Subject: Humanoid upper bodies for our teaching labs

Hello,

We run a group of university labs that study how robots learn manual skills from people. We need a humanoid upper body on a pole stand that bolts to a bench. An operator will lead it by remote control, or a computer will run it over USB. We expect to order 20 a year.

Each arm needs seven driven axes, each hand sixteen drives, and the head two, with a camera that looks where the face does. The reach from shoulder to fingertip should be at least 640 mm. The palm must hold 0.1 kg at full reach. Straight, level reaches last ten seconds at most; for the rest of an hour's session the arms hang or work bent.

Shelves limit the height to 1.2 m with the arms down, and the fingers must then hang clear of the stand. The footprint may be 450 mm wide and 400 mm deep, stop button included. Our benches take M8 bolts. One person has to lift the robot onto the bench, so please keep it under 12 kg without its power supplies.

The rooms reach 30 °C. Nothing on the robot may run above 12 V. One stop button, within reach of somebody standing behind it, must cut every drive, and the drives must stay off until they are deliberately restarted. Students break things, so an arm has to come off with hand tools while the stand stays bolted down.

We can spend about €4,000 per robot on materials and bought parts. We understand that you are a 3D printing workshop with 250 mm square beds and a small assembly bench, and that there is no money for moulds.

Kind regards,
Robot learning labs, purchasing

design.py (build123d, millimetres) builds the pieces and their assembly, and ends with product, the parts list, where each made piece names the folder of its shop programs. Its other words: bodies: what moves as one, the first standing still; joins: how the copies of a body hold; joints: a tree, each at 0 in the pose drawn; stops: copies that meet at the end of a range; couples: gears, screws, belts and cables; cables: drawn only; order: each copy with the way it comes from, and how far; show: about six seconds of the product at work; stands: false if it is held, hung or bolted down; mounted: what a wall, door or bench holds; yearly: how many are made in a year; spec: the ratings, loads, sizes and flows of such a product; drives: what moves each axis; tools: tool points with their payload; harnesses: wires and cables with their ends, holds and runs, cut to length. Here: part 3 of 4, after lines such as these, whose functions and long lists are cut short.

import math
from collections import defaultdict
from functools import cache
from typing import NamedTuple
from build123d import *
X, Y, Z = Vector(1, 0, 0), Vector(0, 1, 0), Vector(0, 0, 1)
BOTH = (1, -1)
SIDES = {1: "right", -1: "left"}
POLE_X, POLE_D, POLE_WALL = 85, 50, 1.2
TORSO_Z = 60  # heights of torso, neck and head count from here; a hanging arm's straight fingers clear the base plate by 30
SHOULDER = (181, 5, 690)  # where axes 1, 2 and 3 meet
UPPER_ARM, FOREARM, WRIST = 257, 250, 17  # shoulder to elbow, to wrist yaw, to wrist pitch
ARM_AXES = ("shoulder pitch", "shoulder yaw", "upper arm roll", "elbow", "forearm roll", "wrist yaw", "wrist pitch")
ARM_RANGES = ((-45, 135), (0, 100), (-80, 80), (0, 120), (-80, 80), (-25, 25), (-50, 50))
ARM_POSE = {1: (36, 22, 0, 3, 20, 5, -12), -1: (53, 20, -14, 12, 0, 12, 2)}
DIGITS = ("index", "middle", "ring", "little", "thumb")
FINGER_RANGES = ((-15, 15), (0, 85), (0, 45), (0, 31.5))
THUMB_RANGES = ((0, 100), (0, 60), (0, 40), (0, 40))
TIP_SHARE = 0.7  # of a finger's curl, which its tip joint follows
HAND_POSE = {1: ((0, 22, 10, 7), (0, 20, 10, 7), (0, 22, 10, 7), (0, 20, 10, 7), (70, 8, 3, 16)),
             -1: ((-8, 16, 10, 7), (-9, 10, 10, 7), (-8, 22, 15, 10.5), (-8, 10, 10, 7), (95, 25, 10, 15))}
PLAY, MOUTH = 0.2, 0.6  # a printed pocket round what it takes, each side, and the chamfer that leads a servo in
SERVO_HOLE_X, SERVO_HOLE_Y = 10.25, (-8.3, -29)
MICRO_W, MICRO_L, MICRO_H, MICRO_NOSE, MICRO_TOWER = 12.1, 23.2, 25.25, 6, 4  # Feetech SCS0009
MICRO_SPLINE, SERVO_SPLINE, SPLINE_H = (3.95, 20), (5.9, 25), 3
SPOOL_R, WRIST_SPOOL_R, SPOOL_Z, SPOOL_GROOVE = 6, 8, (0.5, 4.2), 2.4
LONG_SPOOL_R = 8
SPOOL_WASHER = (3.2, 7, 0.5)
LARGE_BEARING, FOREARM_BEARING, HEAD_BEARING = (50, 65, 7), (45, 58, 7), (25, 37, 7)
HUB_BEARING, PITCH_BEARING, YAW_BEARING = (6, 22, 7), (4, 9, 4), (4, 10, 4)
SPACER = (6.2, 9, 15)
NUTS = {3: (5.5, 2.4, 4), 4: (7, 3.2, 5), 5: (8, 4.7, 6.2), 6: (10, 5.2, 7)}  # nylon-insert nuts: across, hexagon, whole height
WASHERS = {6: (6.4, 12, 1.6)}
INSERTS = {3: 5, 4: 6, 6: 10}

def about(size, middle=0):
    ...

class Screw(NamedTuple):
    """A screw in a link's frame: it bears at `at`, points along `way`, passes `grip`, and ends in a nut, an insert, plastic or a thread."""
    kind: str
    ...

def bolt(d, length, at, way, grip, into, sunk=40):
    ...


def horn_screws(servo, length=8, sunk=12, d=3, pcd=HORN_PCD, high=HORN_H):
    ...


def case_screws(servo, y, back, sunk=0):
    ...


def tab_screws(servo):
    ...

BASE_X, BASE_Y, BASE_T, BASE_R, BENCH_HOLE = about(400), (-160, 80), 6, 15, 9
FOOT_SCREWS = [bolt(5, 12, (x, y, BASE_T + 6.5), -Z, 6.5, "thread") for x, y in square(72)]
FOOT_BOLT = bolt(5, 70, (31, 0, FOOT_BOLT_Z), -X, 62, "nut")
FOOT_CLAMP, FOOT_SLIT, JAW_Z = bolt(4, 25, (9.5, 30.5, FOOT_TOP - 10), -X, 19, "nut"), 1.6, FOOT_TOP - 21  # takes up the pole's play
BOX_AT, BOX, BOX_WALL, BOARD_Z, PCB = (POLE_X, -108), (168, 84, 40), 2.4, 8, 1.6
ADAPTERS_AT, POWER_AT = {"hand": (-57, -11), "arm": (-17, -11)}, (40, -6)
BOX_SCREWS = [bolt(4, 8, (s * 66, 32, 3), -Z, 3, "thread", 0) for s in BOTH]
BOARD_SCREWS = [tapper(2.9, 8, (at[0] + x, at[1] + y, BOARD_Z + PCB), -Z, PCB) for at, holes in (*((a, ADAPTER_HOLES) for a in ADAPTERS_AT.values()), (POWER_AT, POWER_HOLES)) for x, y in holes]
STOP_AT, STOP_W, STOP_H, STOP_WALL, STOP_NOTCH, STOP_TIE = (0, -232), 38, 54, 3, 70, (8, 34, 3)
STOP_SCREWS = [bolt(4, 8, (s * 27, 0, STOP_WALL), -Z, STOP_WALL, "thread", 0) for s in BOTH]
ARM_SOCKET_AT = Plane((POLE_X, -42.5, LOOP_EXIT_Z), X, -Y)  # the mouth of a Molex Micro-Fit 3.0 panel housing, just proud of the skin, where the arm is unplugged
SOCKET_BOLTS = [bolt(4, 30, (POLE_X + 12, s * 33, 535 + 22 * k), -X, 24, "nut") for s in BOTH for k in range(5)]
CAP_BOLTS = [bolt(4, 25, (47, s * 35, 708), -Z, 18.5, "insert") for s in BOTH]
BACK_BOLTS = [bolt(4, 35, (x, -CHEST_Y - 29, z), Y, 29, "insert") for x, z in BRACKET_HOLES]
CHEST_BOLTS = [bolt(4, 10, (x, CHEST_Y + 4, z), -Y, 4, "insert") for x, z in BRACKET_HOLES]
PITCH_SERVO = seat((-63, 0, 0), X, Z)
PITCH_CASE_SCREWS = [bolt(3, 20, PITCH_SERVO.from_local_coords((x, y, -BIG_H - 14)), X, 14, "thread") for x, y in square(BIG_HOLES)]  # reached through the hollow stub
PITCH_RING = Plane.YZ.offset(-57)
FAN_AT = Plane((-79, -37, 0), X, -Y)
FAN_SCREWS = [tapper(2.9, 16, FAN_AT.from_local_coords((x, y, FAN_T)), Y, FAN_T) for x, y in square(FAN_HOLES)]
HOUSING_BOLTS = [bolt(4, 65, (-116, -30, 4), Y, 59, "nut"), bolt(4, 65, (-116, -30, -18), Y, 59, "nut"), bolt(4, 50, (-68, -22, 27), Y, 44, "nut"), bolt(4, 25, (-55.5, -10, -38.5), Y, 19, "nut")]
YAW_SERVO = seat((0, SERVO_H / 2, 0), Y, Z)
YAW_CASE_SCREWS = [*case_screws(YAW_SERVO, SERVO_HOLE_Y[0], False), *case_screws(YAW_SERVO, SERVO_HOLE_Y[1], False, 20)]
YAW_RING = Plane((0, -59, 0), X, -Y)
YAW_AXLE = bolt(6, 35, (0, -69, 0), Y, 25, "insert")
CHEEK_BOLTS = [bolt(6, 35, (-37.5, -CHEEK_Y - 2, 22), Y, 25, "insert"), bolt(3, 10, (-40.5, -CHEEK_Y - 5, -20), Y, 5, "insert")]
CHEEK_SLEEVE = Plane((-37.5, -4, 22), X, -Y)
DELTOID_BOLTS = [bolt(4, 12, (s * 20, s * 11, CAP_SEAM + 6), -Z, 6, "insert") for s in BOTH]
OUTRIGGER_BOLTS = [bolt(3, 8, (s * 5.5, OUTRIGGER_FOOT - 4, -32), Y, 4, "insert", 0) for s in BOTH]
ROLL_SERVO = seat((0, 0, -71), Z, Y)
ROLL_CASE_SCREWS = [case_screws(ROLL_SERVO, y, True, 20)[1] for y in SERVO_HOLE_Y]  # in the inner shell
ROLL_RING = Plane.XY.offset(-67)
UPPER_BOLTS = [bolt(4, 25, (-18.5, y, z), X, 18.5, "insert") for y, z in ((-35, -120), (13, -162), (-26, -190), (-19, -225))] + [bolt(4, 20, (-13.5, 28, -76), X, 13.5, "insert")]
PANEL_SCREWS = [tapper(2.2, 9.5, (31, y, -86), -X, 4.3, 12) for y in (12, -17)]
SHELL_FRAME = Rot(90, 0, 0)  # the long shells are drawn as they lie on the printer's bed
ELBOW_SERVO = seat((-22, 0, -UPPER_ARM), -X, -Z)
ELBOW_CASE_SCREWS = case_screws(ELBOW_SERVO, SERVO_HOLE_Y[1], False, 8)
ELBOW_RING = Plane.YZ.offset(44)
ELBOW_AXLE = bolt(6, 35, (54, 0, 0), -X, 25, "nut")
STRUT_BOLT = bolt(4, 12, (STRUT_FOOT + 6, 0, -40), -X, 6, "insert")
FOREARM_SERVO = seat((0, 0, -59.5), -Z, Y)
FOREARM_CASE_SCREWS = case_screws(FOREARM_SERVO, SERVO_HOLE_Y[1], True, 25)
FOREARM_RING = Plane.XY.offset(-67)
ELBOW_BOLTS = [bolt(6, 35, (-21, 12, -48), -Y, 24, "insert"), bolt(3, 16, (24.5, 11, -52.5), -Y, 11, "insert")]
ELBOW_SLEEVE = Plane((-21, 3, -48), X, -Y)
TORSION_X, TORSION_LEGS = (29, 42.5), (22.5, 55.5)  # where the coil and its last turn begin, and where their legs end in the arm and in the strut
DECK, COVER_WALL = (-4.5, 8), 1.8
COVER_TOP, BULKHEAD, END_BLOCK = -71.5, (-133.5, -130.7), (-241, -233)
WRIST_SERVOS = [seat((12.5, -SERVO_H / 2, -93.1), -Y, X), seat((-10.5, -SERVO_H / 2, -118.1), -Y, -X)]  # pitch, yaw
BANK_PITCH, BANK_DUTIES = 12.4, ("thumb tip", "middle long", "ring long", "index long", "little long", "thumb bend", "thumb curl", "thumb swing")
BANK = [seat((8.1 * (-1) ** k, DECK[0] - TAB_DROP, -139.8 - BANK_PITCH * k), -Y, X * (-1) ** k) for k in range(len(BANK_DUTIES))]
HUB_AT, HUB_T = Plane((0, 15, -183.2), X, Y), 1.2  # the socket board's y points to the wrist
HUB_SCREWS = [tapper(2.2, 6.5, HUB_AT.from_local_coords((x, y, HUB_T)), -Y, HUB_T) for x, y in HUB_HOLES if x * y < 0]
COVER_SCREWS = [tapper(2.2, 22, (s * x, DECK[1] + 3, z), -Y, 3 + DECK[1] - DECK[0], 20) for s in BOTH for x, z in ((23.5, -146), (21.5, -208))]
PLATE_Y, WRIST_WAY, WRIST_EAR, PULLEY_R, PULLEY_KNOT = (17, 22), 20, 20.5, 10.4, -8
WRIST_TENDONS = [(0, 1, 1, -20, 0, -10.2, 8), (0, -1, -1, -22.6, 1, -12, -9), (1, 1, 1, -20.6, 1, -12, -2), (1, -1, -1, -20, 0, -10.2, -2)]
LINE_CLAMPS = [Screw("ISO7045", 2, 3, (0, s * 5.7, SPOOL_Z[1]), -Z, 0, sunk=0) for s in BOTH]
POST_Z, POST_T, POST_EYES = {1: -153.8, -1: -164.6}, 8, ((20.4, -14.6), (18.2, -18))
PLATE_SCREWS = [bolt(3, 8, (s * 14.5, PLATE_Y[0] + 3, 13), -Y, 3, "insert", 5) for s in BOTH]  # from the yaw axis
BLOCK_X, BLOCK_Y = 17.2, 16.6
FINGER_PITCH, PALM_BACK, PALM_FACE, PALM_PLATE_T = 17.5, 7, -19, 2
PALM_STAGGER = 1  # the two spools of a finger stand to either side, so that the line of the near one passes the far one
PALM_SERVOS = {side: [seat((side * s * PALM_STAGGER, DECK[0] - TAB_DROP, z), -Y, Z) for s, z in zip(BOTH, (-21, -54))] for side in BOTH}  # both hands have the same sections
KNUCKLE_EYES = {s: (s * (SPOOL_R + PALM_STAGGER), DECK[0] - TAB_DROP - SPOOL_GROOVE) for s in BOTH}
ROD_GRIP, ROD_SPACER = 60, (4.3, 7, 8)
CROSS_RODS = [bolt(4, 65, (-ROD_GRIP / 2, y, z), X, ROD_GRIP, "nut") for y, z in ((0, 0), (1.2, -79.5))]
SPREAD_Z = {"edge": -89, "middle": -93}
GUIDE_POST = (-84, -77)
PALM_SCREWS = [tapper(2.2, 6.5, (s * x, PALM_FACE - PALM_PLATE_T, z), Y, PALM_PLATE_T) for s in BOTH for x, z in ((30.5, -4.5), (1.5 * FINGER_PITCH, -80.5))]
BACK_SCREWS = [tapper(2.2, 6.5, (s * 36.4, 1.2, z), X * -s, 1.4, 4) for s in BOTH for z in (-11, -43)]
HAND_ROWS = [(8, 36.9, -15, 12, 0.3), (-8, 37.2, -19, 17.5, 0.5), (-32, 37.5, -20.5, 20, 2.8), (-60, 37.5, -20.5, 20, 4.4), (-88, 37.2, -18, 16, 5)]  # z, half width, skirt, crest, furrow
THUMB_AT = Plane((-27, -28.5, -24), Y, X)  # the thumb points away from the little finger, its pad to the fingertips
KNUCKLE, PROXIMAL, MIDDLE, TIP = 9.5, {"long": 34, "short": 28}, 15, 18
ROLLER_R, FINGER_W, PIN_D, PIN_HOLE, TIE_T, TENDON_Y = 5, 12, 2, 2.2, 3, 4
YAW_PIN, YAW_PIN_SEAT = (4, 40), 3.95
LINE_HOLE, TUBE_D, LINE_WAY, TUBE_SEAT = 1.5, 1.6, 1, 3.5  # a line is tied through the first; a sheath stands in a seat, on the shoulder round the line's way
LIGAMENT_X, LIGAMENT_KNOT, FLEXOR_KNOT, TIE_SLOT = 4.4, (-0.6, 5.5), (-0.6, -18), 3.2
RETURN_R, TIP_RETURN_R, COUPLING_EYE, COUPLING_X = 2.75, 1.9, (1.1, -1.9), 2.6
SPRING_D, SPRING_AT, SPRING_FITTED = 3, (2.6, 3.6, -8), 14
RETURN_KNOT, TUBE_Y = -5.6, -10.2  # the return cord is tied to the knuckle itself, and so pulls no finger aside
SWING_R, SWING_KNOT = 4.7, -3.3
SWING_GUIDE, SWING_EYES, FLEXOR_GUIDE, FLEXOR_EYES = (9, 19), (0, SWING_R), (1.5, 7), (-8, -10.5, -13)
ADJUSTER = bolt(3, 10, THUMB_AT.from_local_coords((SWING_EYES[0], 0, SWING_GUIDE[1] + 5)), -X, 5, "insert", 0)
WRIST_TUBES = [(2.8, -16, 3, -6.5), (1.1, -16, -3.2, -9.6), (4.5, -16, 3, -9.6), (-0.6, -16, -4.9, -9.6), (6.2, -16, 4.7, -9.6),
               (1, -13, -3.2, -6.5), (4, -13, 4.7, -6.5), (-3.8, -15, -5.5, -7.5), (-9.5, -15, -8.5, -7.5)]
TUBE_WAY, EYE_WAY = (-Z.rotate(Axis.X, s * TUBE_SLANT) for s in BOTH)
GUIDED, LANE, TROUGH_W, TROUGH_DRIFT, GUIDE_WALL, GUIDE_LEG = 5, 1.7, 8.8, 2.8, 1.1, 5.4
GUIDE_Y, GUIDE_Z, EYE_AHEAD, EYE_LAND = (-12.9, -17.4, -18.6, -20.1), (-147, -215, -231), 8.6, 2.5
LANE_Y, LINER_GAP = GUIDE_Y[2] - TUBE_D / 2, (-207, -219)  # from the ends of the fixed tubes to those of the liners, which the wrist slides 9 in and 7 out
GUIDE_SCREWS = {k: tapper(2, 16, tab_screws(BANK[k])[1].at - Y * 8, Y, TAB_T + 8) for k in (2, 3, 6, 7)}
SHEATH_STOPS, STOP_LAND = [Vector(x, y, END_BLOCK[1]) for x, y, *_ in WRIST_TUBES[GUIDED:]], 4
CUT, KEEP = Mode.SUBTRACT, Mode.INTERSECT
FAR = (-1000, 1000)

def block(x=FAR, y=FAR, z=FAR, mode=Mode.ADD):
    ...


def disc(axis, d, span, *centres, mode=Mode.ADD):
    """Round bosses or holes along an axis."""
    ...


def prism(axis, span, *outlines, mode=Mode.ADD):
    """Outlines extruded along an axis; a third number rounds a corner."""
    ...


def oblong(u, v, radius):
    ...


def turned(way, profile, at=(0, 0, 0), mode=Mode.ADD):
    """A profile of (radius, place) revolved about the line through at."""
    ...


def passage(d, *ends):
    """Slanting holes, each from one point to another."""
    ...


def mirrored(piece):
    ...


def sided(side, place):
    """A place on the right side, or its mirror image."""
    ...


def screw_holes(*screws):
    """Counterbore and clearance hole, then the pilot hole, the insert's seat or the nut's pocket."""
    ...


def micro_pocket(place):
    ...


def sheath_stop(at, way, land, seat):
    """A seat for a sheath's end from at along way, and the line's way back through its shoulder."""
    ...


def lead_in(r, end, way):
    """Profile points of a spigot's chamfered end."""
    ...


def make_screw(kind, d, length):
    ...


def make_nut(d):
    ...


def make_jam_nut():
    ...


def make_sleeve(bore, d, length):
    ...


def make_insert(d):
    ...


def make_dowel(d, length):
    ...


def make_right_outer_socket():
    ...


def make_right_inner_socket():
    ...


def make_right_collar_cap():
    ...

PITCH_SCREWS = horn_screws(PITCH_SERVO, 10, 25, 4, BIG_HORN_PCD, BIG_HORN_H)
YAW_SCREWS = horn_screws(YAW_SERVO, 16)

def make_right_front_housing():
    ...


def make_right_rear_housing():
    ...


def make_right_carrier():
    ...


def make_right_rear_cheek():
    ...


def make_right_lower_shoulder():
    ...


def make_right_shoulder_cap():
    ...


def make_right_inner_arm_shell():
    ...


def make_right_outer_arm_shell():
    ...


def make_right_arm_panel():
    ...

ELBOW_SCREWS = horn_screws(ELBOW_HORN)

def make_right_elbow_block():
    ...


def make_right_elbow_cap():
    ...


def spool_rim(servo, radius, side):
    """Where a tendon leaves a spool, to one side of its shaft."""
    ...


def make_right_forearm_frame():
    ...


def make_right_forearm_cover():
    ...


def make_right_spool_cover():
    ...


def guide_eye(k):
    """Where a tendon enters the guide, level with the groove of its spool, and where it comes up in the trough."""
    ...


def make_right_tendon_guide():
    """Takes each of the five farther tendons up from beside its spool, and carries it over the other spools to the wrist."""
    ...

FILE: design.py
# ================================================================ hand
def palm_section(kind):
    """One finger's share of the palm, from the wrist's pitch axis: two servo pockets, a tendon guide and the knuckle's fork."""
    z = SPREAD_Z[kind]
    prism("x", about(FINGER_PITCH), [(DECK[0], -9), (PALM_BACK, -9), (PALM_BACK, z + 5), (-6.5, z + 5), (-8, GUIDE_POST[0]), (PALM_FACE, GUIDE_POST[0]), (PALM_FACE, GUIDE_POST[1]), (DECK[0], GUIDE_POST[1])])
    for span in ((3.25, PALM_BACK), (-6.5, -3.25)):
        prism("y", span, [(-7.5, z + 5), (7.5, z + 5), (3, z - 4, 3.5), (-3, z - 4, 3.5)])
    disc("y", PIN_D, FAR, (0, z), mode=CUT)
    for servo in PALM_SERVOS[1]:
        micro_pocket(servo)
    disc("z", LINE_HOLE, GUIDE_POST, *KNUCKLE_EYES.values(), mode=CUT)  # knuckle flexors
    disc("z", LINE_HOLE, GUIDE_POST, (0, TUBE_Y), mode=CUT)  # the long tendon's tube
    screw_holes(*[s for servo in PALM_SERVOS[1] for s in tab_screws(servo)])


def make_middle_palm_section():
    with BuildPart() as p:
        palm_section("middle")
        prism("x", about(3.6), [(DECK[0], -10), (PALM_BACK, -10), (4.5, -3), (4.5, 4.5, 4.4), (DECK[0], 4.5, 4.4)])
        reach = FINGER_PITCH / 2 - PITCH_BEARING[2]  # to the inner ring of the wrist's bearing
        turned(X, [*lead_in(3.3, -reach, 1), *lead_in(3.3, reach, -1)[::-1]])
        disc("x", 4.2, FAR, *[rod.at[1:] for rod in CROSS_RODS], mode=CUT)
    return p.part


def edge_section(s):
    """s: the side of the hand, along x. The ear on the cross rod carries the pulley of one of the wrist's pitch tendons."""
    inner, shift = -s * FINGER_PITCH / 2, X * (s * 1.5 * FINGER_PITCH)
    with BuildPart() as p:
        palm_section("edge")
        groove = WRIST_EAR - FINGER_PITCH
        turned(X * s, [(0, 0), (2.8, 0), (2.8, 0.5), (PULLEY_R + 0.6, 0.5), (PULLEY_R + 0.6, groove - 1), (PULLEY_R - 0.3, groove), (PULLEY_R + 0.6, groove + 1), (PULLEY_R + 0.6, 5.5), (6.8, 5.5),
                       (6.8, FINGER_PITCH), (0, FINGER_PITCH)], (inner, 0, 0))
        block((inner + s * 5, -inner), (DECK[0], PALM_BACK), (-10, 0))
        disc("y", LINE_HOLE, FAR, (inner + s * groove, PULLEY_KNOT), mode=CUT)  # the pitch tendon is knotted behind this
        block((0, -inner), (PALM_FACE, 0), (-8.5, -0.5))
        block(about(MICRO_W + 1, PALM_STAGGER), (-15, DECK[0]), (-14, -9.8), CUT)
        disc("x", 4.2, FAR, *[rod.at[1:] for rod in CROSS_RODS], mode=CUT)
        with BuildSketch(Plane.YZ.offset(-inner)), Locations(*[rod.at[1:] for rod in CROSS_RODS]):  # takes a rod's head or its nut
            RegularPolygon((NUTS[4][0] + 2 * PLAY) / 2, 6, major_radius=False, rotation=30)
        extrude(amount=-s * (2 * FINGER_PITCH - ROD_GRIP / 2), mode=CUT)
        screw_holes(*[k._replace(at=Vector(k.at) - shift) for k in (*PALM_SCREWS, *BACK_SCREWS) if k.at[0] * s > 0])
    return p.part


def make_right_palm_section():
    return edge_section(1)


def make_left_palm_section():
    return edge_section(-1)


def thumb_stops():
    """The shoulders on which the thumb's sheaths stand in the palm plate, and the land behind each."""
    eyes = [(SWING_EYES[1], 0, SWING_GUIDE), *((0, v, FLEXOR_GUIDE) for v in FLEXOR_EYES)]
    return [(THUMB_AT.from_local_coords((u, v, far - TUBE_SEAT)), far - near - TUBE_SEAT) for u, v, (near, far) in eyes]


@cache
def make_right_palm_plate():
    """Covers the palm's spools and carries the thumb."""
    x, y, z = THUMB_AT.origin
    with BuildPart() as p:
        prism("y", (PALM_FACE - PALM_PLATE_T, PALM_FACE), [(-34.6, 0, 2), (-25, 0, 2), (-20, -15, 4), (20, -15, 4), (25, 0, 2), (34.6, 0, 2), (34.6, GUIDE_POST[0], 2), (-34.6, GUIDE_POST[0], 2)])
        for span in ((z + 3.25, z + PALM_BACK), (z - 6.5, z - 3.25)):
            prism("z", span, [(x - 4, PALM_FACE - 1), (x + 10, PALM_FACE - 1), (x + 3.5, y - 4, 3.5), (x - 4, y - 4, 3.9)])
        disc("z", PIN_D, FAR, (x, y), mode=CUT)
        for guide, span, rim in ((SWING_GUIDE, (-6.5, PALM_BACK), 4.2), (FLEXOR_GUIDE, (-15.5, -6.5), 2.4)):
            block([x + w for w in guide], (y - rim, PALM_FACE - 1), [z + v for v in span])
        for at, land in thumb_stops():
            sheath_stop(at, X, land, TUBE_SEAT)
        passage(LINE_HOLE, (ADJUSTER.at, (x + SWING_GUIDE[0], y, z)))
        screw_holes(*PALM_SCREWS, ADJUSTER)
    return p.part


def hand_section(z, half, skirt, crest, furrow, wall=0):
    """Across the back of the hand: a ridge over each finger."""
    side, top = (2 * FINGER_PITCH + PLAY, crest - wall) if wall else (half, crest)
    ridge = [(side, top - 7), (side - 2.6, top - 2.2), (1.5 * FINGER_PITCH, top - 1), (FINGER_PITCH, top - 0.5 - furrow), (FINGER_PITCH / 2, top)]
    points = [(x, y, z) for x, y in (*ridge, (0, top - furrow), *((-x, y) for x, y in ridge[::-1]))]
    low = skirt - wall
    return Wire([Edge.make_spline(points, [Y * 6, Y * -6], parameters=list(range(11)), scale=False), *Wire.make_polygon([points[-1], (-side, low, z), (side, low, z), points[0]], close=False).edges()])


def make_hand_cover():
    with BuildPart() as p:
        add(Solid.make_loft([hand_section(*row) for row in HAND_ROWS]))
        add(Solid.make_loft([hand_section(z + (k == 0) - (k == len(HAND_ROWS) - 1), *row, 1.8) for k, (z, *row) in enumerate(HAND_ROWS)]), mode=CUT)
        prism("x", FAR, [(-30, -95), (30, -95), (30, 7.5, 24), (-24, 7.5, 20)], mode=KEEP)
        prism("y", FAR, *[[(k * FINGER_PITCH - 6, -89), (k * FINGER_PITCH, -82, 1.5), (k * FINGER_PITCH + 6, -89)] for k in (-1, 0, 1)], *[[(s * 27, -89), (s * 39, -80), (s * 39, -89)] for s in BOTH], mode=CUT)  # knuckles
        prism("y", (0, 40), oblong(about(54), (-12, 30), 5), mode=CUT)  # the wrist bends back into this notch
        screw_holes(*BACK_SCREWS)
    return p.part


def knuckle_body():
    prism("y", about(6), [(-3.5, -KNUCKLE), (3.5, -KNUCKLE), (3.5, 3.5, 3.4), (-3.5, 3.5, 3.4)])
    disc("x", 8.6, about(7), (0, -KNUCKLE))
    disc("y", PIN_HOLE, FAR, mode=CUT)
    disc("x", PIN_HOLE, FAR, (0, -KNUCKLE), mode=CUT)
    disc("y", LINE_HOLE, FAR, (0, RETURN_KNOT), mode=CUT)


def make_knuckle():
    with BuildPart() as p:
        knuckle_body()
    return p.part


def make_thumb_knuckle():
    """A knuckle with a pulley, by which two tendons swing the thumb both ways."""
    with BuildPart() as p:
        turned(Y, [(PIN_HOLE, -3), (SWING_R + 0.7, -3), (SWING_R + 0.7, -1), (SWING_R - 0.15, 0), (SWING_R + 0.7, 1), (SWING_R + 0.7, 3), (PIN_HOLE, 3)])
        knuckle_body()
        block(y=(-10, -3), mode=CUT)
        disc("x", LINE_HOLE, FAR, (0, SWING_KNOT), mode=CUT)
    return p.part


def roller(z, way, tip=False):
    """One half of a rolling joint: a drum, slotted for the tie, with grooves for the crossed ligaments, a waist for the return cord and, at the tip joint, a groove for the coupling cord."""
    w, r, waist = FINGER_W / 2, ROLLER_R, SPRING_AT[0] + 0.5
    half = [(r, waist), (r, LIGAMENT_X - 0.6), (r - 0.5, LIGAMENT_X), (r, LIGAMENT_X + 0.6), (r, w - 0.5), (r - 0.5, w), (0, w)]
    low = TIP_RETURN_R if tip else RETURN_R
    middle = [(low, -waist), (low, 0), (r, 0), (r, COUPLING_X - 0.4), (r - 0.5, COUPLING_X)] if tip else [(low, -waist), (low, waist)]
    turned(X, [*((radius, -x) for radius, x in half[::-1]), *middle, *half], (0, 0, z))
    slot = (z - way * TIE_SLOT, z + way * 8)
    block(about(TIE_T + 0.5), z=slot, mode=CUT)
    block((-waist, 0 if tip else waist), (low + 0.05, 10), slot, CUT)
    disc("x", PIN_D, FAR, (0, z), mode=CUT)


def cord_slit(side, floor, span=FAR):
    block(about(1, side * SPRING_AT[0]), (floor + 0.05, 10), span, CUT)


def coupling_anchor(length):
    """From the floor of a first link's slot to the cross hole in which the coupling cord is knotted."""
    x, y = COUPLING_EYE
    return Vector(x, y, TIE_SLOT - length), Vector(x, LIGAMENT_KNOT[0], LIGAMENT_KNOT[1] - length)


def coupling_way():
    """Through the middle link, from the palm side of its first slot to the back of its second."""
    return Vector(*COUPLING_EYE, -TIE_SLOT), Vector(COUPLING_X, ROLLER_R - 0.4, TIE_SLOT - MIDDLE)


def line_way(a, b, past=0):
    way = (b - a).normalized()
    passage(LINE_WAY, (a - way, b + way * past))


def shank(top, bottom):
    with BuildPart(mode=Mode.PRIVATE) as p:
        prism("x", about(FINGER_W), [(-4, top), (4, top), (6, top - 5), (6, bottom + 5), (4, bottom), (-4, bottom), (-6, bottom + 5), (-6, top - 5)])
        prism("z", FAR, oblong(about(FINGER_W), about(12), 1.5), mode=KEEP)
    add(p.part)


def proximal_link(size):
    length, (x, y, z) = PROXIMAL[size], SPRING_AT
    with BuildPart() as p:
        shank(0, -length)
        disc("x", 2 * ROLLER_R, about(FINGER_W))
        block(about(7.5), z=(-5, 8), mode=CUT)
        disc("x", PIN_D, FAR, mode=CUT)
        roller(-length, -1)
        for s in BOTH:  # the return springs cant their coils to snap into these
            disc("z", SPRING_D + 0.3, (z - SPRING_FITTED, z), (s * x, y), mode=CUT)
            block(about(SPRING_D - 0.6, s * x), (y, 10), (z - SPRING_FITTED, z), CUT)
            cord_slit(s, RETURN_R)
        line_way(*coupling_anchor(length))
        disc("z", 2, FAR, (0, -TENDON_Y + 0.2), mode=CUT)
        disc("x", 2, FAR, FLEXOR_KNOT, (LIGAMENT_KNOT[0], LIGAMENT_KNOT[1] - length), mode=CUT)
    return p.part


def make_long_finger_link():
    return proximal_link("long")


def make_short_finger_link():
    return proximal_link("short")


def make_middle_finger_link():
    with BuildPart() as p:
        shank(0, -MIDDLE)
        roller(0, 1)
        roller(-MIDDLE, -1, tip=True)
        cord_slit(-1, RETURN_R)
        cord_slit(-1, TIP_RETURN_R, (-MIDDLE, -TIE_SLOT))
        cord_slit(1, ROLLER_R - 0.55, (-MIDDLE, -MIDDLE / 2))
        line_way(*coupling_way(), 3)
        disc("z", 2, FAR, (0, 0.2 - TENDON_Y), mode=CUT)
        disc("x", 2, FAR, (LIGAMENT_KNOT[0], -MIDDLE / 2), mode=CUT)
        disc("y", 2.6, (-10, 0), (0, -MIDDLE / 2), mode=CUT)  # takes the knot of the thumb's curl tendon
    return p.part


def make_fingertip():
    with BuildPart() as p:
        prism("x", about(FINGER_W), [(-4, 0), (4, 0), (5.5, -5), (3.5, -TIP, 2.5), (-4.5, -TIP, 4.5), (-6, -5)])
        prism("y", FAR, [(-FINGER_W / 2, 0), (FINGER_W / 2, 0), (FINGER_W / 2, -TIP, 6), (-FINGER_W / 2, -TIP, 6)], mode=KEEP)
        roller(0, 1, tip=True)
        disc("y", 3, FAR, (0, -9), mode=CUT)  # knots of flexor, return cord and coupling cord
        cord_slit(-1, TIP_RETURN_R, (-9, 0))
        cord_slit(1, ROLLER_R - 0.55, (-9, 0))
        block(about(2 * SPRING_AT[0] + 1), (TIP_RETURN_R + 0.05, 10), about(3.4, -9), CUT)
        disc("z", 2, (-9, 0), (0, -3.4), mode=CUT)
        disc("x", 2, FAR, (LIGAMENT_KNOT[0], -LIGAMENT_KNOT[1]), mode=CUT)
    return p.part


def make_joint_tie():
    """Keeps two drums together. Its square heels meet the floors of the slots, and stop the finger straight."""
    with BuildPart() as p:
        with BuildSketch(Plane.YZ), Locations((0, -ROLLER_R)):
            SlotCenterToCenter(2 * ROLLER_R, 5.4, rotation=90)
        extrude(amount=TIE_T / 2, both=True)
        block(about(TIE_T), (0, 2.7), about(2 * (ROLLER_R + TIE_SLOT) - PLAY, -ROLLER_R))
        disc("x", PIN_HOLE, FAR, (0, 0), (0, -2 * ROLLER_R), mode=CUT)
    return p.part


# ================================================================ the left side
def make_left_outer_socket():
    return mirrored(make_right_outer_socket())


def make_left_inner_socket():
    return mirrored(make_right_inner_socket())


def make_left_collar_cap():
    return mirrored(make_right_collar_cap())


def make_left_front_housing():
    return mirrored(make_right_front_housing())


def make_left_rear_housing():
    return mirrored(make_right_rear_housing())


def make_left_carrier():
    return mirrored(make_right_carrier())


def make_left_rear_cheek():
    return mirrored(make_right_rear_cheek())


def make_left_lower_shoulder():
    return mirrored(make_right_lower_shoulder())


def make_left_shoulder_cap():
    return mirrored(make_right_shoulder_cap())


def make_left_inner_arm_shell():
    return mirrored(make_right_inner_arm_shell())


def make_left_outer_arm_shell():
    return mirrored(make_right_outer_arm_shell())


def make_left_arm_panel():
    return mirrored(make_right_arm_panel())


def make_left_elbow_block():
    return mirrored(make_right_elbow_block())


def make_left_elbow_cap():
    return mirrored(make_right_elbow_cap())


def make_left_forearm_frame():
    return mirrored(make_right_forearm_frame())


def make_left_tendon_guide():
    return mirrored(make_right_tendon_guide())


def make_left_forearm_cover():
    return mirrored(make_right_forearm_cover())


def make_left_spool_cover():
    return mirrored(make_right_spool_cover())


def make_left_palm_plate():
    return mirrored(make_right_palm_plate())


# ================================================================ where each copy sits, what it is joined to, and when it goes in
PLACES, BODIES, HARDWARE, SEATED, SERVO_OF = defaultdict(list), defaultdict(list), {}, {}, {}
JOINS, JOINTS, COUPLES, DRIVES, CORDS, TOOLS, HARNESSES, ORDER = [], [], [], [], [], [], [], []
# The wrist servos' torque limit is set to 1 N m. That is 125 N in a tendon of two strands of 280 N, whose bight is hitched to the joint and whose tails are clamped on the spool.
SERVOS = {"Big servo": (2.7, 8.3, 222), "Strong servo": (1.6, 4.9, 450), "Light servo": (1.0, 2.9, 270), "Wrist servo": (1.0, 1.0, 270), "Micro servo": (0.06, 0.19, 500)}  # rated and peak N m, degrees a second
# A liner is plain PTFE tube and takes no thrust. A sheath is a close-wound coil of 0.3 stainless wire, 1.6 across, round a PTFE tube of 0.9 x 0.5 that runs on through its shoulders.
# The coil takes the thrust and shortens by 0.1 mm at the rated 10 N; a shoulder bears 8 MPa then, and 26 of PLA's 60 at the peak. A flexor's spool has 10 mm to spare, and winds in any slack.
LINER, SHEATH = "white PTFE", "stainless steel"
FANS = {1: "Teal fan", -1: "Black fan"}
BEARINGS = {"Shoulder bearing": LARGE_BEARING, "Forearm bearing": FOREARM_BEARING, "Head bearing": HEAD_BEARING, "Hub bearing": HUB_BEARING, "Pitch bearing": PITCH_BEARING, "Yaw bearing": YAW_BEARING}


class Link(NamedTuple):
    """A frame on a moving body. Everything is given as on the right side; the left side mirrors it."""
    body: str
    place: Location
    side: int = 1

    def at(self, local):
        return self._replace(place=self.place * (local.location if isinstance(local, Plane) else local))

    def point(self, *p):
        x, y, z = (self.place * Pos(*p)).position
        return [round(self.side * x, 3), round(y, 3), round(z, 3)]

    def way(self, v):
        x, y, z = (self.place * Pos(Vector(v).normalized())).position - self.place.position
        return [round(self.side * x, 6), round(y, 6), round(z, 6)]

    def put(self, piece):
        PLACES[piece].append(sided(self.side, self.place))
        BODIES[self.body].append(copy := f"{piece}-{len(PLACES[piece])}")
        return copy

    def own(self, piece):
        """The first copy of a piece on this body."""
        return next(copy for copy in BODIES[self.body] if piece in copy)

    def hinge(self, name, body, local, axis, angle=0, limits=None):
        root = self.at(local)
        joint = {"name": name, "type": "hinge", "on": self.body, "moves": body, "at": root.point(0, 0, 0), "axis": [self.side * v for v in root.way(axis)]}
        JOINTS.append(joint | ({"range": [end - angle for end in limits]} if limits else {}))
        return root.at(Location((0, 0, 0), tuple(axis), angle))._replace(body=body)

    def fit(self, steps, piece, way=None, travel=0):
        copy = self.put(piece)
        self.bring(steps, [copy], way, travel)
        return copy

    def bring(self, steps, copies, way=None, travel=0):
        steps.append({"put": copies} | ({"from": self.way(way), "travel": travel} if travel else {}))

    def bring_group(self, steps, name, group, way=None, travel=0):
        steps.append({"group": name, "steps": group})
        self.bring(steps, ["@" + name], way, travel)

    def handed(self, piece):
        return f"{SIDES[self.side].title()} {piece}"

    def named(self, name):
        return f"{SIDES[self.side]} {name}"


def on_side(piece, side):
    """Of a piece that each side has once."""
    return f"{piece}-{BOTH.index(side) + 1}"


def standard(name, bought, make, *sizes):
    HARDWARE[name] = (bought, make, sizes)
    return name


def screw_in(steps, link, screws):
    """Nuts go into their pockets, then the screws. Those in horns, shafts and inserts get a thread locker that suits plastics."""
    for s in screws:
        if s.into == "nut":
            nut = standard(f"Lock nut M{s.d}", f"ISO10511 M{s.d}", make_nut, s.d)
            link.at(Plane(s.at, z_dir=s.way).offset(s.grip)).fit(steps, nut, Z, 60)
        size = f"{s.d}x{s.length}" if s.kind == "TAPPING" else f"M{s.d}x{s.length}"
        name = {"ISO4762": "Cap screw", "ISO7045": "Pan screw", "TAPPING": "Tapping screw"}[s.kind]
        face = link.at(Plane(s.at, z_dir=-s.way))
        if s.d in WASHERS:
            face.fit(steps, standard(f"Washer M{s.d}", f"ISO7089 M{s.d}", make_sleeve, *WASHERS[s.d]), Z, s.sunk)
            face = face.at(Pos(0, 0, WASHERS[s.d][2]))
        face.fit(steps, standard(f"{name} {size}", f"{s.kind} {size}", make_screw, *s[:3]), Z, s.length + s.sunk + 5)


def melt_inserts(steps, link, host, screws):
    for s in screws:
        insert = standard(f"Insert M{s.d}", f"INSERT M{s.d}x{INSERTS[s.d]}", make_insert, s.d)
        JOINS.append([link.at(Plane(s.at, z_dir=-s.way).offset(-s.grip)).fit(steps, insert, Z, 45), host, "press"])


def press_pin(steps, link, host, piece, way, travel=22):
    """link: at the end that goes in last."""
    JOINS.append([link.fit(steps, piece, way, travel), host, "press"])


def fit_bearing(steps, name, inner, outer, way, travel=20):
    """inner: the bearing's frame on the body of its inner ring."""
    rings = [inner.put(f"{name} inner ring"), inner._replace(body=outer.body).put(f"{name} outer ring")]
    inner.bring(steps, rings, way, travel)
    return rings


def fit_servo(steps, kind, case, output, way, travel, turn=0):
    parts = [case.put(f"{kind} case"), case.at(Rot(0, 0, turn))._replace(body=output.body).put(f"{kind} output")]
    case.bring(steps, parts, way, travel)
    SEATED[parts[0]] = case
    return parts


def drive(joint, servo, ratio=1, **more):
    rated, peak, speed = SERVOS[servo[0].rpartition(" case")[0]]
    SERVO_OF[joint] = servo[0]
    DRIVES.append({"joint": joint, "by": servo, "rated": round(rated * ratio, 3), "peak": round(peak * ratio, 3), "speed": round(speed / ratio), "brake": False} | more)


class Winch(NamedTuple):
    name: str
    servo: list
    radius: float
    link: Link
    seat: Plane

    def rim(self, side, toward=None):
        """A tendon's last point on the spool, from which it runs along the limb, or toward a point."""
        centre, turn = spool_rim(self.seat, 0, 0), 0
        if toward is not None:
            x, _, z = Vector(toward) - centre
            turn = math.atan2(x, -z) - side * math.asin(self.radius / math.hypot(x, z))
        return self.link._replace(body=self.name), centre + Vector(math.cos(turn), 0, math.sin(turn)) * side * (self.radius + 0.1)


def fit_winches(steps, link, names, places, wrist=False, shared=()):
    """Servos, and when all are in, their spools. shared: those whose tail is screwed down later, with the tendon guide."""
    winches, spools = [], []
    for k, (name, place) in enumerate(zip(names, places)):
        spool, radius = ("Wrist spool", WRIST_SPOOL_R) if wrist else ("Long tendon spool", LONG_SPOOL_R) if name.endswith("long") else ("Finger spool", SPOOL_R)
        name = link.named(name + " spool")
        shaft = link.hinge(name, name, place, Z)
        servo = fit_servo(steps, "Wrist servo" if wrist else "Micro servo", link.at(place), shaft, Z, 50)
        screw_in(steps, link, case_screws(place, SERVO_HOLE_Y[0], True) if wrist else tab_screws(place)[:1 if k in shared else 2])
        shaft.fit(spools, spool, Z, 20)
        if wrist:
            shaft.at(Pos(0, 0, SPOOL_Z[1])).fit(spools, standard("Washer M3", "ISO7089 M3", make_sleeve, *SPOOL_WASHER), Z, 20)
            screw_in(spools, shaft, [bolt(3, 6, (0, 0, SPOOL_Z[1] + SPOOL_WASHER[2]), -Z, SPOOL_WASHER[2], "thread", 0), *LINE_CLAMPS])
        else:
            screw_in(spools, shaft, [Screw("ISO7045", 2, 6, (0, 0, SPOOL_Z[1]), -Z, SPOOL_Z[1] - SPLINE_H, sunk=0)])
        winches.append(Winch(name, servo, radius, link, place))
    steps.extend(spools)
    return winches


def pulls(winch, joint, ratio, past=None):
    """ratio: degrees of the spool to one of the joint; past: a joint that the tendon crosses, with which the spool has to turn too."""
    COUPLES.append({"follows": winch.name, "drive": joint, "ratio": ratio, "cable": True})  # the mean over the range, and for its own joint only
    drive(joint, winch.servo, abs(ratio), **({"with": past} if past else {}))


def cord(*stations, tube=None):
    """Braided line of 0.33 mm and 280 N, or the tube that it slides in, through (link, point) in turn."""
    points = [Vector(link.point(*p)) for link, p in stations]
    legs = [b - a for a, b in zip(points, points[1:])]
    ways = [(a + b).normalized() for a, b in zip([legs[0], *legs], [*legs, legs[-1]])]
    CORDS.append({"d": TUBE_D if tube else 0.33, "finish": tube or "white cord",
                  "through": [[link.body, list(p), [round(v, 3) for v in way]] for (link, _), p, way in zip(stations, points, ways)]})


def in_tubes(start, tubes, end):
    """A tendon, and the liners along its way."""
    cord(start, *(station for tube in tubes for station in tube), *end)
    for tube in tubes:
        cord(*tube, tube=LINER)


# ---------------------------------------------------------------- hand
def build_digit(steps, k, root, fork):
    """root: on the first pin, in the fork of a palm section or of the palm plate."""
    digit, thumb = root.named(DIGITS[k]), DIGITS[k] == "thumb"
    size = "short" if k > 2 else "long"
    pose, limits = HAND_POSE[root.side][k], THUMB_RANGES if thumb else FINGER_RANGES
    knuckle = root.hinge(f"{digit} {'swing' if thumb else 'spread'}", f"{digit} knuckle", Pos(), Y, pose[0], limits[0])
    first = knuckle.hinge(f"{digit} bend", f"{digit} first link", Pos(0, 0, -KNUCKLE), -X, pose[1], limits[1])

    def pin(link, z=0):
        press_pin(steps, link.at(Plane((FINGER_W / 2, 0, z), Y, -X)), copies[-1], "Grooved finger pin", -Z)

    copies = [knuckle.fit(steps, "Thumb knuckle" if thumb else "Knuckle", -Z, 15)]
    press_pin(steps, root.at(Plane((0, 6.2, 0), X, -Y)), fork, "Grooved finger pin", -Z)
    copies.append(first.fit(steps, f"{size.title()} finger link", -Z, 15))
    pin(first)
    x, y, z = SPRING_AT
    x *= root.side  # both hands have the same fingers
    for s, spring in zip(BOTH, ("Knuckle spring", "Return spring")):
        JOINS.append([first.at(Pos(s * x, y, z - SPRING_FITTED)).fit(steps, spring, Y, 10), copies[-1], "snap"])
    links, ties, lengths, (knot_y, knot) = [first], [], (PROXIMAL[size], MIDDLE), LIGAMENT_KNOT
    rolling = zip(("curl", "tip"), ("middle link", "tip link"), ("Middle finger link", "Fingertip"), lengths, ((knot, MIDDLE / 2), (MIDDLE / 2, knot)), pose[2:], limits[2:])
    for joint, body, piece, length, (before, after), angle, ends in rolling:
        # A rolling joint: the tie swings by half the bend, and the next link rolls on by as much again.
        last, free = links[-1], thumb or joint == "curl"
        tie = last.hinge(f"{digit} {joint}", f"{digit} {joint} tie", Pos(0, 0, -length), -X, angle, ends if free else None)
        links.append(link := tie.hinge(f"{digit} {joint} roll", f"{digit} {body}", Pos(0, 0, -2 * ROLLER_R), -X, angle))
        tie.fit(steps, "Joint tie", -Z, 15)
        pin(last, -length)
        copies.append(link.fit(steps, piece, -Z, 15))
        pin(link)
        COUPLES.append({"follows": f"{digit} {joint} roll", "drive": f"{digit} {joint}", "ratio": 1, "cable": True})
        if not free:  # one tendon bends both joints, and the coupling cord shares its stroke between them
            COUPLES.insert(-1, {"follows": f"{digit} tip", "drive": f"{digit} curl", "ratio": TIP_SHARE, "cable": True})
        ties.append(tie)
        for s in BOTH:  # crossed ligaments
            flank, groove = s * (FINGER_W / 2 + 0.2), s * LIGAMENT_X
            cord((last, (flank, knot_y, before - length)), (last, (flank, s * 4.4, 1.5 - length)), (last, (groove, s * 4.7, -length - 1)), (last, (groove, s * 3.4, -length - 3.4)), (tie, (groove, 0, -ROLLER_R)),
                 (link, (groove, -s * 3.4, 3.4)), (link, (groove, -s * 4.7, 1)), (link, (flank, -s * 4.4, -1.5)), (link, (flank, knot_y, -after)))
    (_, middle, tip), back, low = links, RETURN_R + 0.25, TIP_RETURN_R + 0.25
    cord((knuckle, (0, 3.2, RETURN_KNOT)), (knuckle, (x / 2, 4.7, -KNUCKLE)), (first, (x, y, z + 2)), (first, (x, y, z - SPRING_FITTED)))  # return cords run through their springs, and are tied to the last coil
    cord((first, (-x, y, z)), *[(link, (-x, back, w)) for link, w in ((first, -lengths[0]), (ties[0], -ROLLER_R), (middle, 0))],
         *[(link, (-x, low, w)) for link, w in ((middle, -MIDDLE), (ties[1], -ROLLER_R), (tip, 0), (tip, -8))], (tip, (0, low, -9)))
    if not thumb:
        over = [(link, (COUPLING_X, ROLLER_R - 0.3, w)) for link, w in ((middle, -MIDDLE), (ties[1], -ROLLER_R), (tip, 0), (tip, -7.5))]
        way = [*((first, at) for at in coupling_anchor(lengths[0])[::-1]), *((ties[0], (COUPLING_EYE[0], -2.9, w)) for w in (0, -2 * ROLLER_R)), *((middle, at) for at in coupling_way()), *over, (tip, (0, low, -9))]
        cord(*[(link, (root.side * u, v, w)) for link, (u, v, w) in way])
    flexor = [(link, (0, -TENDON_Y, z)) for link, z in ((first, -5), (first, -8), (first, 3 - lengths[0]), (ties[0], -ROLLER_R), (middle, -3), (middle, -MIDDLE / 2), (middle, 3 - MIDDLE), (ties[1], -ROLLER_R), (tip, -3), (tip, -8))]
    return knuckle, first, flexor


def build_hand(forearm, wrist, palm, bank):
    steps, modules, sections = [], [], []

    def over_wrist(k, start=0):
        x, y, u, v = WRIST_TUBES[k]
        return [*((forearm, Vector(x, y, END_BLOCK[1]) + TUBE_WAY * run) for run in (start, 9)), (wrist, (u, v, 0)), (wrist, (u, v + 1.5, -12))]

    def through_guide(k, land=0):
        """A tube's way up through its eye and along the trough, giving way to each tube that comes up after it; and from there over the wrist."""
        (mouth, out), lane = guide_eye(k), WRIST_TUBES[k][0] - TROUGH_DRIFT
        fixed = [mouth + EYE_WAY * land, *(out - X * math.copysign(n * LANE, out.X) - Z * 2 * n * BANK_PITCH for n in range((GUIDED - k + 1) // 2)), (lane, LANE_Y, LINER_GAP[0])]
        sliding = [(lane + TROUGH_DRIFT * (z - GUIDE_Z[1]) / (GUIDE_Z[2] - GUIDE_Z[1]), LANE_Y, z) for z in (LINER_GAP[1], BANK[-1].origin.Z - 0.5)]
        return [(forearm, point) for point in fixed], [(forearm, point) for point in sliding] + over_wrist(k)

    for k in range(4):
        x, edge, group = (k - 1.5) * FINGER_PITCH, k in (0, 3), []
        section, digit = palm.at(Pos(x, 0, 0)), palm.named(DIGITS[k])
        sections.append(section.fit(group, f"{SIDES[round(x / abs(x)) * palm.side].title()} palm section" if edge else "Middle palm section"))
        winches = fit_winches(group, section, [f"{DIGITS[k]} {name}" for name in ("near", "far")], PALM_SERVOS[palm.side])
        knuckle, first, flexor = build_digit(group, k, section.at(Pos(0, 0, SPREAD_Z["edge" if edge else "middle"])), sections[-1])
        for winch, s in zip(winches, (palm.side, -palm.side)):  # both flexors bend the knuckle; one alone swings it
            cord(winch.rim(s), *[(section, (*KNUCKLE_EYES[s], z)) for z in GUIDE_POST[::-1]], (knuckle, (s * 6.4, -11, -4)), (first, (s * (FINGER_W / 2 + 0.3), *FLEXOR_KNOT)))
        pulls(winches[0], f"{digit} bend", 2.1 * palm.side, f"{digit} spread")
        pulls(winches[1], f"{digit} spread", -1.1, f"{digit} bend")
        n = BANK_DUTIES.index(f"{DIGITS[k]} long")
        inward, (fixed, liner) = -(-1) ** n, through_guide(n)
        pulls(bank[n], f"{digit} curl", 1.9 * inward, f"{digit} bend")  # and with the wrist, for the liner slides in the trough
        lane = -math.copysign(FINGER_PITCH / 2 - 0.9 * (not edge), x)
        tube = [(section, (u, TUBE_Y, z)) for u, z in ((lane, -16), (lane, -57), (0, GUIDE_POST[1] + 2), (0, GUIDE_POST[0]))]
        in_tubes(bank[n].rim(inward, guide_eye(n)[0]), [fixed, liner + tube], flexor)
        modules.append(group)

    block_steps = []
    block_copy = wrist.fit(block_steps, "Wrist block")
    press_pin(block_steps, wrist.at(Plane((0, -YAW_PIN[1] / 2, 0), X, Y)), block_copy, standard("Wrist pin", "ISO2338 {}x{}".format(*YAW_PIN), make_dowel, *YAW_PIN), -Z, 50)
    for s in BOTH:
        rings = fit_bearing(block_steps, "Pitch bearing", palm.at(Plane((s * (FINGER_PITCH - PITCH_BEARING[2]), 0, 0), Y, X * s)), wrist, Z)
        JOINS.append([rings[1], block_copy, "glue"])

    plate_steps, digit = [], palm.named("thumb")
    plate = palm.fit(plate_steps, palm.handed("palm plate"))
    root = palm.at(THUMB_AT)
    knuckle, first, flexor = build_digit(plate_steps, 4, root, plate)

    melt_inserts(plate_steps, palm, plate, [ADJUSTER])
    adjuster, screw = palm.at(Plane(ADJUSTER.at, Y, X)), []
    adjuster.fit(screw, "Hollow screw")
    adjuster.at(Pos(0, 0, -ADJUSTER.grip) * Rot(0, 0, 30)).fit(screw, standard("Jam nut M3", "ISO4032 M3", make_jam_nut), -Z, 15)
    adjuster.bring_group(plate_steps, palm.named("adjuster"), screw, Z, 20)

    def to_thumb(k, u, v, shoulder, loop):
        """A sheath stands on a shoulder at both ends. It comes out through the notch in the palm plate, and its loop takes up the wrist's motion."""
        x, start = WRIST_TUBES[k][2], sum(through_guide(k, EYE_LAND), []) if k < GUIDED else over_wrist(k, STOP_LAND)
        bow = ((v + 19, loop - 10), (v + 9, loop), (v, loop - 11), (v, shoulder))
        return [*start, (palm, (x, -12, -4)), (palm, (x + 2, -20, -5)), *((root, (u, *point)) for point in bow)]

    flexors = (("tip", 1.6, "curl", flexor), ("curl", 1.6, "bend", flexor[:6]), ("bend", 1.7, "swing", [(first, (FINGER_W / 2 + 0.3, *at)) for at in ((-6, -7), FLEXOR_KNOT)]))
    for (joint, ratio, past, way), eye in zip(flexors, FLEXOR_EYES):
        k = BANK_DUTIES.index(f"thumb {joint}")
        inward, mouth = -(-1) ** k, guide_eye(k)[0] if k < GUIDED else SHEATH_STOPS[k - GUIDED]
        sheath = to_thumb(k, 0, eye, FLEXOR_GUIDE[1] - TUBE_SEAT, 48 - eye / 2)
        pulls(bank[k], f"{digit} {joint}", ratio * inward, f"{digit} {past}")
        cord(bank[k].rim(inward, mouth), (forearm, mouth), *sheath, (root, (0, eye, FLEXOR_GUIDE[0])), *way)
        cord(*sheath, tube=SHEATH)
    pulls(bank[7], f"{digit} swing", round(SWING_R / SPOOL_R, 1))
    swings = ((to_thumb(7, SWING_EYES[0], 0, SWING_GUIDE[1] + ADJUSTER.grip + 1.4, 44), [(root, (SWING_EYES[0], 0, SWING_GUIDE[0]))]),
              (to_thumb(8, SWING_EYES[1], 0, SWING_GUIDE[1] - TUBE_SEAT, 40), [(root, (SWING_R, 0, 0)), (root, (2.4, 0, -4.2))]))
    for s, mouth, (sheath, way) in zip(BOTH, SHEATH_STOPS[-2:], swings):
        cord(bank[7].rim(s, mouth), (forearm, mouth), *sheath, *way, (knuckle, (-3.7 * s, 0, SWING_KNOT)))
        cord(*sheath, tube=SHEATH)

    palm.bring_group(steps, palm.named("middle finger"), modules[1])
    palm.at(Plane.YZ.offset(-ROD_SPACER[2] / 2)).fit(steps, "Rod spacer", Z, 40)  # the rod clamps through it
    palm.bring_group(steps, palm.named("ring finger"), modules[2], X, 40)
    wrist.bring_group(steps, palm.named("wrist cross"), block_steps, Z, 40)
    palm.bring_group(steps, palm.named("index finger"), modules[0], -X, 40)
    palm.bring_group(steps, palm.named("little finger"), modules[3], X, 40)
    screw_in(steps, palm, CROSS_RODS)
    palm.bring_group(steps, digit, plate_steps, -Y, 60)
    screw_in(steps, palm, PALM_SCREWS)
    TOOLS.append({"on": plate, "at": palm.point(0, -40, -65), "payload_kg": 0.1})
    return steps

# ---------------------------------------------------------------- arm
def build_forearm(elbow, forearm, wrist, palm):
    steps = []
    frame = forearm.fit(steps, forearm.handed("forearm frame"))
    plates = [forearm.at(Pos(0, 0, -FOREARM) * Rot(0, 0, turn)) for turn in (180, 0)]
    for plate in plates:
        melt_inserts(steps, plate, frame, PLATE_SCREWS)
    rings = fit_bearing(steps, "Forearm bearing", forearm.at(FOREARM_RING), elbow, Z)
    JOINS.append([rings[0], frame, "glue"])
    roll = fit_servo(steps, "Light servo", elbow.at(FOREARM_SERVO), forearm, -Z, 20, -ARM_POSE[elbow.side][4])
    drive(forearm.named("forearm roll"), roll)
    screw_in(steps, forearm, horn_screws(FOREARM_SERVO, sunk=0))
    winches = fit_winches(steps, forearm, ("wrist pitch", "wrist yaw"), WRIST_SERVOS, True)
    bank = fit_winches(steps, forearm, BANK_DUTIES, BANK, shared=GUIDE_SCREWS)
    forearm.fit(steps, forearm.handed("tendon guide"), -Y, 30)
    screw_in(steps, forearm, GUIDE_SCREWS.values())
    forearm.at(HUB_AT).fit(steps, "Socket board", Z, 30)
    screw_in(steps, forearm, HUB_SCREWS)
    wrist.bring_group(steps, palm.named("hand"), build_hand(forearm, wrist, palm, bank), -Z, 40)
    for plate, name in zip(plates, ("inner", "outer")):
        group = []
        copy = plate.fit(group, "Wrist plate")
        JOINS.append([fit_bearing(group, "Yaw bearing", plate.at(Plane((0, BLOCK_Y, 0), X, Y))._replace(body=wrist.body), forearm, -Z)[1], copy, "glue"])
        plate.bring_group(steps, plate.named(f"{name} wrist plate"), group, Y, 30)
        screw_in(steps, plate, PLATE_SCREWS)
    pulls(winches[0], palm.named("wrist pitch"), -PULLEY_R / WRIST_SPOOL_R, palm.named("wrist yaw"))
    pulls(winches[1], palm.named("wrist yaw"), -round(WRIST_EAR / WRIST_SPOOL_R, 2))
    for k, rim, s, low, eye, lane, y in WRIST_TENDONS:
        start, x, pitch = winches[k].rim(rim), s * WRIST_EAR, math.copysign(PULLEY_R, y)
        tube = [*((start[1].X, low, z) for z in (BULKHEAD[1], BULKHEAD[0] - 1)), *((s * POST_EYES[eye][0], POST_EYES[eye][1], z) for z in about(POST_T + 2, POST_Z[s])[::-1]),
                (s * POST_EYES[1][0], lane, -202), (s * POST_EYES[1][0], lane, -212), (x, lane + 3, -220), (x, y, END_BLOCK[0])]
        ends = [(wrist, (x, 0, -2)), (wrist, (x, 0, -5.5))] if k else [(wrist, (x, pitch, -2)), (wrist, (x, pitch, -WRIST)), (palm, (x, 0.92 * pitch, 0.55 * PULLEY_KNOT)), (palm, (x, 0.62 * pitch, PULLEY_KNOT))]
        in_tubes(start, [[(forearm, point) for point in tube]], ends)
    forearm.fit(steps, forearm.handed("spool cover"), -Y, 40)
    forearm.fit(steps, forearm.handed("forearm cover"), Y, 40)
    screw_in(steps, forearm, COVER_SCREWS)
    palm.fit(steps, "Hand cover", Y, 50)
    screw_in(steps, palm, BACK_SCREWS)
    return steps


def build_arm(side):
    torso = TORSO._replace(side=side)
    mount = torso.at(Pos(SHOULDER))
    links, pose = [mount], ARM_POSE[side]
    bodies = ("carrier", "lower shoulder", "upper arm", "elbow block", "forearm", "wrist block", "palm")
    origins = (Pos(), Pos(), Pos(), Pos(0, 0, -UPPER_ARM), Rot(0, 0, -90), Pos(0, 0, -FOREARM), Pos(0, 0, -WRIST))
    for name, body, origin, axis, angle, limits in zip(ARM_AXES, bodies, origins, (X, -Y, Z, X, Z, Y, -X), pose, ARM_RANGES):
        links.append(links[-1].hinge(mount.named(name), mount.named(body), origin, axis, angle, limits))
    _, yoke, lower, upper, elbow, forearm, wrist, palm = links
    handed, named = mount.handed, mount.named

    shoulder = []  # axis 1
    yoke_copy = yoke.fit(shoulder, handed("carrier"))
    melt_inserts(shoulder, yoke, yoke_copy, CHEEK_BOLTS)
    rings = fit_bearing(shoulder, "Shoulder bearing", yoke.at(PITCH_RING), mount, -Z)
    drive(named("shoulder pitch"), fit_servo(shoulder, "Big servo", mount.at(PITCH_SERVO), yoke, -Z, 20, pose[0]))
    screw_in(shoulder, yoke, PITCH_SCREWS)
    mount.fit(shoulder, handed("front housing"), Y, 70)
    mount.fit(shoulder, handed("rear housing"), -Y, 70)
    screw_in(shoulder, mount, [*HOUSING_BOLTS, *PITCH_CASE_SCREWS])
    JOINS.append([rings[0], yoke_copy, "glue"])
    fan = mount.at(FAN_AT)
    fan.bring(shoulder, [fan.put(f"{FANS[side]} frame"), mount.hinge(named("fan"), named("fan rotor"), FAN_AT, Z).put(f"{FANS[side]} rotor")], Z, 30)
    screw_in(shoulder, mount, FAN_SCREWS)

    arm = []  # axes 3 and 4
    lower_copy = lower.fit(arm, handed("lower shoulder"))
    melt_inserts(arm, lower, lower_copy, [YAW_AXLE, *DELTOID_BOLTS, *OUTRIGGER_BOLTS])
    rings = fit_bearing(arm, "Shoulder bearing", lower.at(ROLL_RING), upper, -Z)
    drive(named("upper arm roll"), fit_servo(arm, "Light servo", upper.at(ROLL_SERVO), lower, -Z, 20, -pose[2]))
    screw_in(arm, lower, horn_screws(ROLL_SERVO, sunk=70))
    drive(named("shoulder yaw"), fit_servo(arm, "Strong servo", lower.at(YAW_SERVO), yoke, Y, 60, pose[1]))
    screw_in(arm, lower, YAW_CASE_SCREWS)
    upper.at(SHELL_FRAME).fit(arm, handed("inner arm shell"), -X, 70)
    screw_in(arm, upper, ROLL_CASE_SCREWS)
    drive(named("elbow"), fit_servo(arm, "Strong servo", upper.at(ELBOW_SERVO), elbow, -Z, 50, -pose[3]))
    screw_in(arm, upper, ELBOW_CASE_SCREWS)
    lower.fit(arm, handed("shoulder cap"), Z, 30)
    screw_in(arm, lower, DELTOID_BOLTS)
    JOINS.append([rings[0], lower_copy, "glue"])
    group = []
    elbow_copy = elbow.fit(group, handed("elbow block"))
    melt_inserts(group, elbow, elbow_copy, [*ELBOW_BOLTS, STRUT_BOLT])
    elbow.bring_group(arm, named("elbow"), group, -X, 90)
    screw_in(arm, elbow, ELBOW_SCREWS)
    elbow.bring_group(arm, named("forearm and hand"), build_forearm(elbow, forearm, wrist, palm), Y, 90)
    screw_in(arm, elbow, FOREARM_CASE_SCREWS)
    elbow.at(ELBOW_SLEEVE).fit(arm, "Spacer", -Z, 40)
    elbow.fit(arm, handed("elbow cap"), Y, 50)
    screw_in(arm, elbow, ELBOW_BOLTS)
    shell = []
    outer = upper.at(SHELL_FRAME).fit(shell, handed("outer arm shell"))
    melt_inserts(shell, upper, outer, UPPER_BOLTS)
    upper.bring_group(arm, named("outer shell"), shell, X, 70)
    screw_in(arm, upper, UPPER_BOLTS)
    upper.fit(arm, handed("arm panel"), X, 40)
    screw_in(arm, upper, PANEL_SCREWS)
    spring = [upper.at(Plane((TORSION_X[0], 0, -UPPER_ARM), Y, X)).put("Elbow spring coil"), elbow.at(Plane((TORSION_X[1], 0, 0), Y, X)).put("Elbow spring end")]
    elbow.bring(arm, spring, X, 60)
    strut = []
    strut_copy = elbow.at(Rot(0, 0, 90 - 90 * side)).fit(strut, "Elbow strut")
    JOINS.extend([[spring[0], outer, "press"], [spring[1], strut_copy, "press"]])
    rings = fit_bearing(strut, "Hub bearing", elbow.at(ELBOW_RING), upper, -Z, 30)
    elbow.at(ELBOW_RING.offset(-SPACER[2])).fit(strut, "Spacer", -Z, 30)
    screw_in(strut, elbow, [ELBOW_AXLE])
    elbow.bring_group(arm, named("strut"), strut, X, 50)
    screw_in(arm, elbow, [STRUT_BOLT])
    JOINS.append([rings[1], outer, "glue"])

    mount.bring_group(ORDER, named("shoulder"), shoulder, Z, 90)  # on the stand, and axis 2
    torso.fit(ORDER, handed("collar cap"), Z, 50)
    screw_in(ORDER, torso, CAP_BOLTS)
    yoke.bring_group(ORDER, named("arm"), arm, -Y, 100)
    screw_in(ORDER, yoke, YAW_SCREWS)
    yoke.at(CHEEK_SLEEVE).fit(ORDER, "Spacer", Z, 50)
    cheek = yoke.fit(ORDER, handed("rear cheek"), -Y, 40)
    screw_in(ORDER, yoke, CHEEK_BOLTS)
    lower.at(YAW_RING.offset(-SPACER[2])).fit(ORDER, "Spacer", Z, 40)
    JOINS.append([fit_bearing(ORDER, "Hub bearing", lower.at(YAW_RING), yoke, Z)[1], cheek, "glue"])
    lower.fit(ORDER, "Outrigger", -Y, 50)
    screw_in(ORDER, lower, [YAW_AXLE, *OUTRIGGER_BOLTS])
    JOINS.append([torso.at(ARM_SOCKET_AT).fit(ORDER, "Arm plug", Z, 20), on_side("Arm socket", side), "snap"])
    return links


# ---------------------------------------------------------------- stand and head
STAND = Link("stand", Pos())
TORSO = STAND.at(Pos(0, 0, TORSO_Z))
BOXES = {s: STAND.at(Pos(s * BOX_AT[0], BOX_AT[1], BASE_T)) for s in BOTH}
STOP_FOOT = STAND.at(Pos(*STOP_AT, BASE_T))
STOP = STOP_FOOT.at(Pos(0, 0, STOP_H))


def build_stand():
    STAND.fit(ORDER, "Base plate")
    for side, box in BOXES.items():
        torso, foot, group = TORSO._replace(side=side), STAND.at(Pos(side * POLE_X, 0, 0)), []
        JOINS.append([foot.fit(group, "Pole foot"), foot.fit(group, "Pole", Z, 40), "clamp"])
        screw_in(group, foot, [FOOT_BOLT, FOOT_CLAMP])
        inner = torso.fit(group, torso.handed("inner socket"), -X, 50)
        melt_inserts(group, torso, inner, [*CAP_BOLTS, *BACK_BOLTS[:2], *CHEST_BOLTS[:2]])
        torso.at(ARM_SOCKET_AT).fit(group, "Arm socket", X, 40)
        torso.fit(group, torso.handed("outer socket"), X, 50)
        screw_in(group, torso, SOCKET_BOLTS)
        STAND.bring_group(ORDER, torso.named("pole"), group, Z, 50)
        screw_in(ORDER, foot, FOOT_SCREWS)
        box.fit(ORDER, "Electrics box", Z, 60)
        screw_in(ORDER, box, BOX_SCREWS)
        for piece, at in (("Power board", POWER_AT), *(("Bus adapter", at) for at in ADAPTERS_AT.values())):
            box.at(Pos(*at, BOARD_Z)).fit(ORDER, piece, Z, 50)
        screw_in(ORDER, box, BOARD_SCREWS)
    for piece, way, bolts in (("Back bracket", -Y, BACK_BOLTS), ("Chest tie", Y, CHEST_BOLTS)):
        TORSO.fit(ORDER, piece, way, 60)
        screw_in(ORDER, TORSO, bolts)
    group = []
    STOP_FOOT.fit(group, "Stop housing")
    STOP.bring(group, [STOP.put("Stop button body"), STOP._replace(body="stop button").put("Stop button head")], Z, 20)
    STOP.at(Pos(0, 0, -6)).fit(group, "Stop button nut", -Z, 60)
    STOP.fit(group, "Stop button contacts", -Z, 60)
    JOINTS.append({"name": "stop button", "type": "slide", "on": "stand", "moves": "stop button", "at": STOP.point(0, 0, 27), "axis": STOP.way(-Z), "range": [0, 4], "holds_by": ["Stop button head-1", "Stop button body-1"]})
    STAND.bring_group(ORDER, "stop", group, Z, 70)
    screw_in(ORDER, STOP_FOOT, STOP_SCREWS)
